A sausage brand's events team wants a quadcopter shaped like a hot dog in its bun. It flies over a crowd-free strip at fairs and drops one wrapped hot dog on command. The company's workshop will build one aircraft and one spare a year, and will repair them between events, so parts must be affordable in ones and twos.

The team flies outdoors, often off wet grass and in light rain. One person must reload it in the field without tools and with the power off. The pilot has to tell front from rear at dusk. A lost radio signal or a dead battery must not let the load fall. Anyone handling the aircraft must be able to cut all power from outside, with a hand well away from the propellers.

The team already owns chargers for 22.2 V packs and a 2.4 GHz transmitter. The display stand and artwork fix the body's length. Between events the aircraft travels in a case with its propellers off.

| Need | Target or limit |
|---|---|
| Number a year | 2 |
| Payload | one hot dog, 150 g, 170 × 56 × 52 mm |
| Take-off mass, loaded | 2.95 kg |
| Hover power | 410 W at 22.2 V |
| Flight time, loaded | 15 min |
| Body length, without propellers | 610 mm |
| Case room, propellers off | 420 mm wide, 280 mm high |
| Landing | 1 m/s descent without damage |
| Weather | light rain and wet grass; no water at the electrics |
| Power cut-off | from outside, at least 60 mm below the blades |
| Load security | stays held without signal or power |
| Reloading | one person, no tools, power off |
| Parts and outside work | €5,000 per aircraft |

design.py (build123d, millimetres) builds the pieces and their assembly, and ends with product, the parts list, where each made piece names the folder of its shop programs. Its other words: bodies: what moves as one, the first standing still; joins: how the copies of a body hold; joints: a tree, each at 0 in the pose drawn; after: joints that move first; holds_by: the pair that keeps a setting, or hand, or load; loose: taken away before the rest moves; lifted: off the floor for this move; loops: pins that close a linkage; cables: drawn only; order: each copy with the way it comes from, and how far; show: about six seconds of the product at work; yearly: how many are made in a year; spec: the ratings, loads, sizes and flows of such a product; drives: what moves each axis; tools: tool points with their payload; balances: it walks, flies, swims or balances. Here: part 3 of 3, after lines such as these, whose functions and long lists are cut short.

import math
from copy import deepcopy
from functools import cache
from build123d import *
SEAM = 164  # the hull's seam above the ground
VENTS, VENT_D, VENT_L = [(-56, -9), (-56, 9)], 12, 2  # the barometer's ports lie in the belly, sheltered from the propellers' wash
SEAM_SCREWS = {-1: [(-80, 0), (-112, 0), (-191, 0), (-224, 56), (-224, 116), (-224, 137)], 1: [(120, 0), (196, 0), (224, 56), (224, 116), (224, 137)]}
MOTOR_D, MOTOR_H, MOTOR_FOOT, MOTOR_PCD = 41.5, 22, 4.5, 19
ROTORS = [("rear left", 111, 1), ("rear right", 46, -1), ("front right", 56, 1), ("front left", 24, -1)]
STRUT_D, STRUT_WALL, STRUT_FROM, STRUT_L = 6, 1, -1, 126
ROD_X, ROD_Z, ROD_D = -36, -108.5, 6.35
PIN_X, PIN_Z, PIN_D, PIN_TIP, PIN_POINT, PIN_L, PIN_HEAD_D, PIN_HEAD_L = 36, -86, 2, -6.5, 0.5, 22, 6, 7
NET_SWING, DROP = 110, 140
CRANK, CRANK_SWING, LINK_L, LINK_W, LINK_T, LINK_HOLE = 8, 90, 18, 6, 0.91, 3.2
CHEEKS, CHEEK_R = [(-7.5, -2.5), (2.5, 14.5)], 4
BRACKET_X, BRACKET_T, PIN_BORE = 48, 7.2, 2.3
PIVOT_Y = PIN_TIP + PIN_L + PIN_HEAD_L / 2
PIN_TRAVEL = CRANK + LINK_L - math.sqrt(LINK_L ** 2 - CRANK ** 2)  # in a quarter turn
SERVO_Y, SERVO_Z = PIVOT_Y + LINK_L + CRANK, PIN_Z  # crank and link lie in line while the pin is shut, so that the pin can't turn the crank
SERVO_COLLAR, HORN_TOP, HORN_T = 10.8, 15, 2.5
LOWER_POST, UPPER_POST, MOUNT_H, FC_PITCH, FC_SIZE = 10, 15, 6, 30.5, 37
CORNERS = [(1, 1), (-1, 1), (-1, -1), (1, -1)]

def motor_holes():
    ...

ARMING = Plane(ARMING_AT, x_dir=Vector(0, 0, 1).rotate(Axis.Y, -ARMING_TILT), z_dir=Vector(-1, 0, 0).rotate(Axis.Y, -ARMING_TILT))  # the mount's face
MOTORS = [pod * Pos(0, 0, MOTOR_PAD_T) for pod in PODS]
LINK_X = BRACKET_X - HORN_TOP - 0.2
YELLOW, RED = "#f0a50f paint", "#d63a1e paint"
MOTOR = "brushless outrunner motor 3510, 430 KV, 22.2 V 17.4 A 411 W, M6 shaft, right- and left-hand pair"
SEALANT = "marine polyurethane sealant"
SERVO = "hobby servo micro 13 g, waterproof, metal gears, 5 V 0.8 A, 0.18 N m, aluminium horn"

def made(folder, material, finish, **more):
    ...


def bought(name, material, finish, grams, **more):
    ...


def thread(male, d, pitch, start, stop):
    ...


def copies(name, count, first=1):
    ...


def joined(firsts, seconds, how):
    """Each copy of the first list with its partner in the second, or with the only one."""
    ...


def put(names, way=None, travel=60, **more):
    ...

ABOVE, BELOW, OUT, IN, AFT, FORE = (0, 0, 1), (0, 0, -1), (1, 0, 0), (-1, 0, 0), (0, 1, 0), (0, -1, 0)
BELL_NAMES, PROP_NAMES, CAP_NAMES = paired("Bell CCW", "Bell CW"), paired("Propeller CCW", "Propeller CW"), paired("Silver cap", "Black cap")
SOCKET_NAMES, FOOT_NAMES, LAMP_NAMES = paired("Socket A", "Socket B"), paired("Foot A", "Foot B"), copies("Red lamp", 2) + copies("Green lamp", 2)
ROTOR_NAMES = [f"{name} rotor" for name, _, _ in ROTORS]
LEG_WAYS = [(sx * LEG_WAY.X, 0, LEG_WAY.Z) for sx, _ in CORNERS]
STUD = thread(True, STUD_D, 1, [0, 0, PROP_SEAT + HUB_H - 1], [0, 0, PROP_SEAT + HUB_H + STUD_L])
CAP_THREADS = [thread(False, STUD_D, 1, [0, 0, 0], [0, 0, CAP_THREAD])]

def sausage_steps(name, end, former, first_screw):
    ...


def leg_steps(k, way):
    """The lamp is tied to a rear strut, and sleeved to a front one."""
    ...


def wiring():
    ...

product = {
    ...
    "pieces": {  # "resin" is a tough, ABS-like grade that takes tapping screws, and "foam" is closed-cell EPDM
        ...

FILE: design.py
        "Upper hull": made("upper_hull", "ABS", YELLOW),
        "Upper frame": made("upper_frame", "ASA", "black plastic"),
        "Lower frame": made("lower_frame", "resin", "black plastic"),
        "Motor pad": made("motor_pad", "aluminium 5052-H32", "aluminium"),
        "Arming mount": made("arming_mount", "resin", YELLOW),
        "Motor doubler": made("motor_doubler", "aluminium 5052-H32", "aluminium"),
        "Hatch ring": made("hatch_ring", "PETG", "black plastic"),
        "Hatch gasket": made("hatch_gasket", "foam", "black rubber"),
        "Hatch": made("hatch", "resin", "#1c1c20 paint"),
        "Side fairing": made("side_fairing", "resin", YELLOW),
        "Nose left": made("nose_left", "resin", RED),
        "Nose right": made("nose_right", "resin", RED),
        "Tail left": made("tail_left", "resin", RED),
        "Tail right": made("tail_right", "resin", RED),
        "Former": made("former", "aluminium 5052-H32", "aluminium"),
        "Bun front": made("bun_front", "resin", YELLOW),
        "Bun rear": made("bun_rear", "resin", YELLOW),
        "Hanger": made("hanger", "aluminium 5052-H32", "aluminium"),
        "Silver cap": made("silver_cap", "aluminium 6061-T6", "polished aluminium", threads=CAP_THREADS),
        "Black cap": made("black_cap", "aluminium 6061-T6", "black anodised", threads=CAP_THREADS),  # its thread is left-handed
        "Socket A": made("socket_a", "PA12", "grey plastic"),
        "Socket B": made("socket_b", "PA12", "grey plastic"),
        "Skid": made("skid", "aluminium 6061-T6", "polished aluminium"),
        "Foot A": made("foot_a", "rubber EPDM", "#d0281c rubber"),  # 70 Shore A
        "Foot B": made("foot_b", "rubber EPDM", "#d0281c rubber"),
        "Release bracket": made("release_bracket", "PETG", "black plastic"),
        "Latch pin": made("latch_pin", "stainless steel 303", "stainless steel"),
        "Link": made("link", "stainless steel 304", "stainless steel"),
        "Net rod": made("net_rod", "aluminium 6061-T6", "aluminium"),
        "Net casing": made("net_casing", "fabric", "black fabric"),
        "Net": made("net", "fabric", "black fabric"),
        "Net hook": made("net_hook", "PETG", "black plastic"),
        "Power board": made("power_board", "FR4", "green"),
        "Battery tray": made("battery_tray", "PETG", "grey plastic"),
        "Motor base": bought(MOTOR, "aluminium 7075", "black anodised", 15, threads=[thread(False, 3, 0.5, [x, y, 0], [x, y, MOTOR_FOOT]) for x, y in motor_holes()]),
        "Motor stator": bought(MOTOR, "copper on silicon steel", "#3a2418 enamel", 48),
        "Motor bearing": bought(MOTOR, "stainless steel", "steel", 1),
        "Bell CCW": bought(MOTOR, "aluminium and steel", "black anodised", 44, threads=[STUD]),
        "Bell CW": bought(MOTOR, "aluminium and steel", "black anodised", 44, threads=[STUD]),  # its stud is left-handed
        "Propeller CCW": bought("carbon propeller 12 x 4.5 inch, anticlockwise, 8 mm bore with flats", "carbon fibre", "#3c424c plastic", 18),
        "Propeller CW": bought("carbon propeller 12 x 4.5 inch, clockwise, 8 mm bore with flats", "carbon fibre", "#3c424c plastic", 18),
        # A landing at 1 m/s puts 150 N on each foot; if the feet slid, a strut would spring 2.5 mm at 470 MPa, half of what it bears
        "Strut": bought(f"carbon fibre tube {STRUT_D} x {STRUT_D - 2 * STRUT_WALL}, pultruded, {STRUT_L} long", "carbon fibre", "#18181a plastic", 3.1),
        "Hull seal": bought("O-ring cord 2 mm, EPDM 50 Shore A, spliced", "rubber EPDM", "black rubber", 6),
        "Motor potting": bought(SEALANT, "polyurethane rubber", "#f0a50f rubber", 0.2),
        "Servo potting": bought(SEALANT, "polyurethane rubber", "#f0a50f rubber", 0.2),
        "Lamp potting": bought(SEALANT, "polyurethane rubber", "#f0a50f rubber", 0.2),
        "Sealing washer": bought("nylon washer DIN 433, 3.2 x 6 x 0.5", "PA6", "white plastic", 0.01),
        "Vent": bought(f"water-repellent sintered bronze vent disc for a {VENT_D} mm hole, {VENT_L} thick, pores 30 um", "sintered bronze", "bronze", 1.2),
        "Thumb screw": bought("knurled thumb screw M3 x 10, head 8 x 6.5, stainless", "stainless steel 304", "stainless steel", 3, threads=[thread(True, 3, 0.5, [0, 0, 0], [0, 0, -10])]),
        "Lamp sleeve": bought("adhesive-lined heat-shrink sleeve 9 mm", "rubber", "black rubber", 0.5),
        "Red lamp": bought("wired LED 3 mm, red, 2 V 15 mA", "epoxy", "red plastic", 0.3),
        "Green lamp": bought("wired LED 3 mm, green, 2.2 V 15 mA", "epoxy", "#20b080 plastic", 0.3),
        "Strut tie": bought("nylon cable tie, 4.8 wide", "PA6", "black plastic", 0.2, flexible=True),
        "Servo case": bought(SERVO, "pa6, glass-filled", "black plastic", 12.7),
        "Servo output": bought(SERVO, "aluminium", "aluminium", 1.3, threads=[thread(False, 2, 0.4, [CRANK, 0, HORN_TOP], [CRANK, 0, HORN_TOP - HORN_T])]),
        "Pivot bush": bought("brass spacer 3 x 2.1 x 1.3", "brass", "brass", 0.05),
        "Net ring": bought("jump ring 12, wire 1.2, stainless", "stainless steel 304", "stainless steel", 0.3),
        "Hot dog": bought("wrapped hot dog", "bread", "#d9a35c plastic", 150, prop=True),
        "Battery": bought("lithium polymer battery pack 6S 22.2 V 5500 mAh 25C, with protection board and thermistor", "lithium polymer", "#24408c plastic", 750),
        "Plug pad": bought("self-adhesive foam pad 50 x 25 x 2", "foam", "black rubber", 0.4),
        "Plug collar": bought("self-adhesive foam strip, closed-cell EPDM, 5 wide, 3 thick, 70 long", "foam", "black rubber", 0.2),
        "Strap": bought("hook-and-loop strap 16 x 300", "fabric", "black fabric", 4),
        "Battery socket": bought("XT90 connector, 90 A", "PA6", "yellow plastic", 7),
        "Battery plug": bought("XT90 plug, 90 A", "PA6", "yellow plastic", 7),
        "Arming socket": bought("XT90 connector, 90 A", "PA6", "yellow plastic", 7),
        "Arming plug": bought("XT90-S anti-spark loop key, 90 A, with pull tab", "PA6", "yellow plastic", 12),
        "Lamp socket": bought("keyed two-pole wire connector, 1 A, grease-filled", "PA6", "black plastic", 0.2),
        "Lamp plug": bought("keyed two-pole wire plug, 1 A", "PA6", "black plastic", 0.2),
        "Controller socket": bought("XT30 board connector, 30 A", "PA6", "yellow plastic", 1),
        "Controller plug": bought("XT30 plug, 30 A", "PA6", "yellow plastic", 1),
        "Motor plug": bought("MR30 three-pole plug, 30 A", "PA6", "yellow plastic", 1.5),
        "Speed controller": bought("brushless speed controller 40 A, 6S 25.2 V, with insulated aluminium heat spreader and MR30 socket", "FR4", "#205830 plastic", 16),
        "Flight controller": bought("flight controller 5 V 0.3 A, gyroscopes, accelerometers and barometer, 30.5 mm holes", "FR4", "#1c4c8c plastic", 9),
        "GPS": bought("GPS receiver module with compass, 5 V 0.05 A", "FR4", "#c8b89c plastic", 14),
        "Receiver": bought("radio receiver 2.4 GHz, 8 channels, 5 V 0.1 A, two aerials", "ABS", "black plastic", 7),
        "Lower post": bought("brass spacer post M3, 10 high, tapped through", "brass", "brass", 1.7, threads=[thread(False, 3, 0.5, [0, 0, 0], [0, 0, LOWER_POST])]),
        "Upper post": bought("brass spacer post M3, 15 high, with a 6 mm stud", "brass", "brass", 3.1,
                             threads=[thread(True, 3, 0.5, [0, 0, 0], [0, 0, -6]), thread(False, 3, 0.5, [0, 0, UPPER_POST], [0, 0, UPPER_POST - 6])]),
        "Rubber mount": bought("anti-vibration standoff M3 x 6 + 5, rubber on brass ends", "brass and rubber", "purple rubber", 0.8,
                               threads=[thread(True, 3, 0.5, [0, 0, 0], [0, 0, -5]), thread(False, 3, 0.5, [0, 0, MOUNT_H], [0, 0, MOUNT_H - 4])]),
        "Seam screw": {"bought": "TAPPING 2.2x6.5", "material": "stainless steel 304", "finish": RED},
        **{name: {"bought": size, "material": "stainless steel 304", "finish": "stainless steel"} for size, names in {
            "TAPPING 2.9x19": ["Socket screw"], "TAPPING 2.9x13": ["Hull screw"], "TAPPING 2.9x9.5": ["Former screw"], "TAPPING 2.2x9.5": ["Servo screw"],
            "ISO7045 M3x8": ["Motor screw"], "ISO7045 M2x4": ["Pivot screw"], "ISO7380 M3x5": ["Former bolt", "Controller screw"], "ISO7380 M3x6": ["Bun screw"],
            "ISO7380 M3x8": ["Belly screw", "Rod screw", "Tray screw"], "ISO7380 M3x12": ["Bracket screw"], "CLINCH M3": ["Former nut", "Hanger nut"],
            "ISO4032 M3": ["Mount nut"], "ISO2338 3x10": ["Dowel"]}.items() for name in names},
        "Insert": {"bought": "INSERT M3x4"},
    },
    "bodies": {
        "frame": ["Lower hull-1"],
        **{rotor: list(parts) for rotor, *parts in zip(ROTOR_NAMES, BELL_NAMES, PROP_NAMES, CAP_NAMES)},
        "horn": ["Servo output-1", "Pivot bush-2", "Pivot screw-2"], "link": ["Link-1"], "pin": ["Latch pin-1", "Pivot bush-1", "Pivot screw-1"],
        "net": ["Net casing-1", "Net-1", "Net ring-1", "Net hook-1"], "load": ["Hot dog-1"],
    },
    "joins": [
        *joined(copies("Upper frame", 4) + copies("Motor doubler", 4) + copies("Side fairing", 2) + ["Hatch ring-1"], ["Upper hull-1"], "glue"),
        *joined(copies("Motor potting", 4), ["Upper hull-1"], "glue"), *joined(copies("Upper frame", 4), copies("Motor doubler", 4), "glue"),
        *joined(copies("Lower frame", 4) + copies("Lamp potting", 4) + copies("Vent", 2) + ["Servo potting-1", "Arming mount-1"], ["Lower hull-1"], "glue"),
        *[[f"{half} frame-{k + 1}", f"{half} frame-{(k + 1) % 4 + 1}", "glue"] for half in ("Upper", "Lower") for k in range(4)],  # the rails, end to end
        *joined(copies("Lamp socket", 4) + ["Arming socket-1"], copies("Lamp potting", 4) + ["Arming mount-1"], "glue"),
        ["Hanger-1", "Lower hull-1", "glue"],  # bedded in sealant round the controllers' windows
        *joined(copies("Speed controller", 4), ["Hanger-1"], "glue"),  # heat-conducting adhesive
        *joined(["GPS-1", "Receiver-1", "Plug pad-1"], ["Hatch-1", "Hatch ring-1", "Battery-1"], "glue"),  # double-sided tape
        *joined(copies("Insert", 4), ["Hatch ring-1"], "press"),  # knurled, and set in hot
        *joined(copies("Former nut", 4), ["Former-1"], "press"), *joined(copies("Former nut", 4, 5), ["Former-2"], "press"),
        *joined(copies("Hanger nut", 6), ["Hanger-1"], "press"),
        *joined(copies("Strut", 4), SOCKET_NAMES, "glue"), *joined(FOOT_NAMES, copies("Strut", 4), "glue"),
        *joined(FOOT_NAMES, ["Skid-1", "Skid-2", "Skid-2", "Skid-1"], "glue"),
        *joined(copies("Lamp sleeve", 2), copies("Strut", 2, 3), "glue"), *joined(LAMP_NAMES[2:], copies("Lamp sleeve", 2), "glue"), *joined(LAMP_NAMES, copies("Strut", 4), "glue"),
        *joined(copies("Strut tie", 2), copies("Strut", 2), "tie"), *joined(copies("Strut tie", 2), LAMP_NAMES, "tie"),
        *joined(copies("Controller socket", 4), ["Power board-1"], "solder"),
        # The plugs are held by their sprung contacts and pull out by hand
        *joined(copies("Controller plug", 4) + ["Battery plug-1", "Arming plug-1"], copies("Controller socket", 4) + ["Battery socket-1", "Arming socket-1"], "press"),
        *joined(copies("Motor plug", 4) + copies("Lamp plug", 4), copies("Speed controller", 4) + copies("Lamp socket", 4), "press"),
        *joined(copies("Strap", 2), ["Battery tray-1"], "glue"),  # under its floor
        *joined(copies("Strap", 2), ["Battery-1"], "tie"), *joined(copies("Strap", 2), ["Battery plug-1", "Battery socket-1"], "tie"),  # closed by hook and loop
        *joined(["Net-1", "Net hook-1"], ["Net ring-1"], "linked"),
        ["Bun front-1", "Bun rear-1", "glue"], ["Net-1", "Net casing-1", "sew"], ["Plug collar-1", "Arming plug-1", "glue"],
    ],
    "joints": [
        *[{"name": rotor, "type": "hinge", "on": "frame", "moves": rotor, "at": list(motor.position), "axis": [0, 0, way]}
          for rotor, motor, (_, _, way) in zip(ROTOR_NAMES, MOTORS, ROTORS)],
        {"name": "release", "type": "hinge", "on": "frame", "moves": "horn", "at": [BRACKET_X - SERVO_COLLAR, SERVO_Y, SEAM + SERVO_Z], "axis": OUT, "range": [0, CRANK_SWING]},
        {"name": "link", "type": "hinge", "on": "horn", "moves": "link", "at": [LINK_X, PIVOT_Y + LINK_L, SEAM + PIN_Z], "axis": OUT},
        {"name": "pin", "type": "slide", "on": "frame", "moves": "pin", "at": [PIN_X, CHEEKS[1][1], SEAM + PIN_Z], "axis": AFT, "range": [0, PIN_TRAVEL]},
        {"name": "net", "type": "hinge", "on": "frame", "moves": "net", "at": [ROD_X, 0, SEAM + ROD_Z], "axis": AFT, "range": [0, NET_SWING],
         "after": {"release": CRANK_SWING}, "holds_by": ["Net hook-1", "Latch pin-1"], "lifted": True},
        {"name": "drop", "type": "slide", "on": "frame", "moves": "load", "at": [0, 0, SEAM + ROD_Z], "axis": BELOW, "range": [0, DROP],
         "after": {"release": CRANK_SWING, "net": NET_SWING}, "loose": True},  # it has no guide, and falls as soon as the net lets it
    ],
    "loops": [{"between": ["link", "pin"], "at": [LINK_X, PIVOT_Y, SEAM + PIN_Z], "axis": OUT}],
    "drives": [
        *[{"joint": rotor, "by": [f"Motor stator-{k + 1}", bell_name], "rated": 0.3, "peak": 0.38, "speed": 7780 * 6}
          for k, (rotor, bell_name) in enumerate(zip(ROTOR_NAMES, BELL_NAMES))],
        {"joint": "release", "by": ["Servo case-1", "Servo output-1"], "rated": 0.06, "peak": 0.18, "speed": 600},
    ],
    "tools": [{"on": "Net-1", "at": [0, 0, SEAM + ROD_Z], "payload_kg": 0.15}],
    "cables": wiring(),
    "order": [
        put("Lower hull-1"), *[put(name, ABOVE) for name in copies("Lower frame", 4)], put(copies("Dowel", 4), ABOVE, 15), put(copies("Vent", 2), BELOW, 15),
        put(copies("Lamp socket", 4), BELOW, 20), put(copies("Lamp potting", 4), in_place="poured"),  # the sockets' leads go through the holes first
        {"group": "arming", "steps": [put("Arming mount-1"), put("Arming socket-1", tuple(-ARMING.z_dir), 30)]}, put("@arming", tuple(ARMING.z_dir), 40),
        put(copies("Sealing washer", 4, 29), ABOVE), put(copies("Lower post", 4), ABOVE),
        {"group": "hanger", "steps": [put("Hanger-1"), put(copies("Hanger nut", 4), ABOVE, 10), put(copies("Hanger nut", 2, 5), IN, 10)]},
        put("@hanger", BELOW), put(copies("Belly screw", 4), BELOW, 15), put(copies("Speed controller", 4), ABOVE),
        {"group": "release", "steps": [put("Release bracket-1"), put("Net hook-1", BELOW, 30), put("Latch pin-1", AFT, 30), put("Servo case-1", IN, 30),
                                       put(copies("Servo screw", 2), IN, 25), put("Servo output-1", IN, 15),  # its horn covers a screw
                                       put(copies("Pivot bush", 2), IN, 10), put("Link-1", IN, 10), put(copies("Pivot screw", 2), IN, 10)]},
        put("@release", BELOW), put(copies("Bracket screw", 2), OUT, 15), put("Servo potting-1", in_place="poured"),  # round the lead, which is threaded first
        {"group": "boards", "steps": [put("Power board-1"), put(copies("Controller socket", 4) + copies("Rubber mount", 4), ABOVE, 15),
                                      put(copies("Mount nut", 4), BELOW, 10), put("Flight controller-1", ABOVE, 20), put(copies("Controller screw", 4), ABOVE, 10)]},
        put("@boards", ABOVE), put(copies("Upper post", 4), ABOVE), put(copies("Controller plug", 4), ABOVE, 40), put("Hull seal-1", ABOVE, 30),
        {"group": "ring", "steps": [put("Hatch ring-1"), put(copies("Insert", 4), ABOVE, 10), put("Receiver-1", BELOW, 15)]},
        {"group": "top", "steps": [
            put("Upper hull-1"), put(copies("Motor doubler", 4), BELOW, 30), put("@ring", BELOW), *[put(name, BELOW) for name in copies("Upper frame", 4)],
            put(copies("Motor pad", 4), ABOVE, 15),
            *[put([f"Motor base-{k}", f"Motor stator-{k}", *copies("Motor bearing", 2, 2 * k - 1), BELL_NAMES[k - 1]], ABOVE, 30) for k in range(1, 5)],
            put(copies("Motor screw", 16), BELOW, 35), put(copies("Motor potting", 4), in_place="poured"), put(copies("Side fairing", 2), ABOVE)]},
        put("@top", ABOVE), put(copies("Sealing washer", 28), BELOW), put(copies("Hull screw", 28), BELOW), put(copies("Motor plug", 4), ABOVE, 90),
        put(SOCKET_NAMES, BELOW, 20), put(copies("Socket screw", 8), BELOW, 15),
        *[step for k, way in enumerate(LEG_WAYS) for step in leg_steps(k, way)],
        *[put(f"Lamp plug-{k + 1}", path=[[0, 0, -8], [sx * 60, -sy * 30, 0]]) for k, (sx, sy) in enumerate(CORNERS)],
        *sausage_steps("Nose", -1, 1, 1), *sausage_steps("Tail", 1, 2, 1 + len(SEAM_SCREWS[-1])),
        put("Hot dog-1", BELOW, 80),  # in use it goes in last, through the belly, and the hook is then pushed home
        {"group": "net", "steps": [put("Net casing-1"), put("Net-1", OUT, 15), put("Net rod-1", AFT, 200)]},
        put("@net", BELOW), put("Rod screw-1", FORE, 12), put("Rod screw-2", AFT, 12), put("Net ring-1", in_place="opened"),
        {"group": "bun", "steps": [put("Bun rear-1"), put("Bun front-1", FORE, 20)]},
        put("@bun", BELOW, 100), put(copies("Bun screw", 4), BELOW, 30),
        *[step for skid, rear, front in ((1, 0, 3), (2, 1, 2)) for step in (
            {"group": f"skid {skid}", "steps": [put(f"Skid-{skid}"), put(FOOT_NAMES[rear], AFT, 20), put(FOOT_NAMES[front], FORE, 20)]},
            put(f"@skid {skid}", LEG_WAYS[rear], 30))],
        # The straps are threaded with the tray still outside, where they stay for good; later packs go in between their open ends
        {"group": "battery plugs", "steps": [put("Battery socket-1"), put("Battery plug-1", FORE, 20)]},
        {"group": "tray", "steps": [put("Battery tray-1"), put("Battery-1", ABOVE, 30), put("Plug pad-1", IN, 20), put("@battery plugs", IN, 20), put(copies("Strap", 2), in_place="tied")]},
        put("@tray", ABOVE, 90), put(copies("Tray screw", 4), ABOVE, 70), put("Hatch gasket-1", ABOVE, 30),
        {"group": "hatch", "steps": [put("Hatch-1"), put("GPS-1", BELOW, 30)]},
        put("@hatch", ABOVE, 30), put(copies("Thumb screw", 4), ABOVE, 25), put(PROP_NAMES, ABOVE, 25), put(CAP_NAMES, ABOVE, 15),
        {"group": "loop plug", "steps": [put("Arming plug-1"), put("Plug collar-1", tuple(-ARMING.z_dir), 30)]}, put("@loop plug", tuple(ARMING.z_dir), 30),
    ],
    "show": [
        {"move": {rotor: 1080 for rotor in ROTOR_NAMES}, "seconds": 2, "steady": True},
        {"move": {**{rotor: 1620 for rotor in ROTOR_NAMES}, "release": CRANK_SWING}, "seconds": 1, "steady": True},
        {"move": {**{rotor: 2160 for rotor in ROTOR_NAMES}, "net": NET_SWING}, "seconds": 1, "steady": True},
        {"move": {**{rotor: 2700 for rotor in ROTOR_NAMES}, "drop": DROP}, "seconds": 1, "steady": True},
        {"move": {rotor: 3240 for rotor in ROTOR_NAMES}, "seconds": 1, "steady": True},
    ],
    "spec": {"size": [None, 610, None], "grams": 2950, "volts": 22.2, "watts": 410, "run_hours": 0.25,
             "work": [{"drive": "release", "by": "motor", "out": "pin", "travel": PIN_TRAVEL, "newtons": 2, "rated": 180}],
             "loads": [{"on": name, "newtons": 17.6, "way": ABOVE} for name in copies("Motor base", 4)]},  # full thrust
}
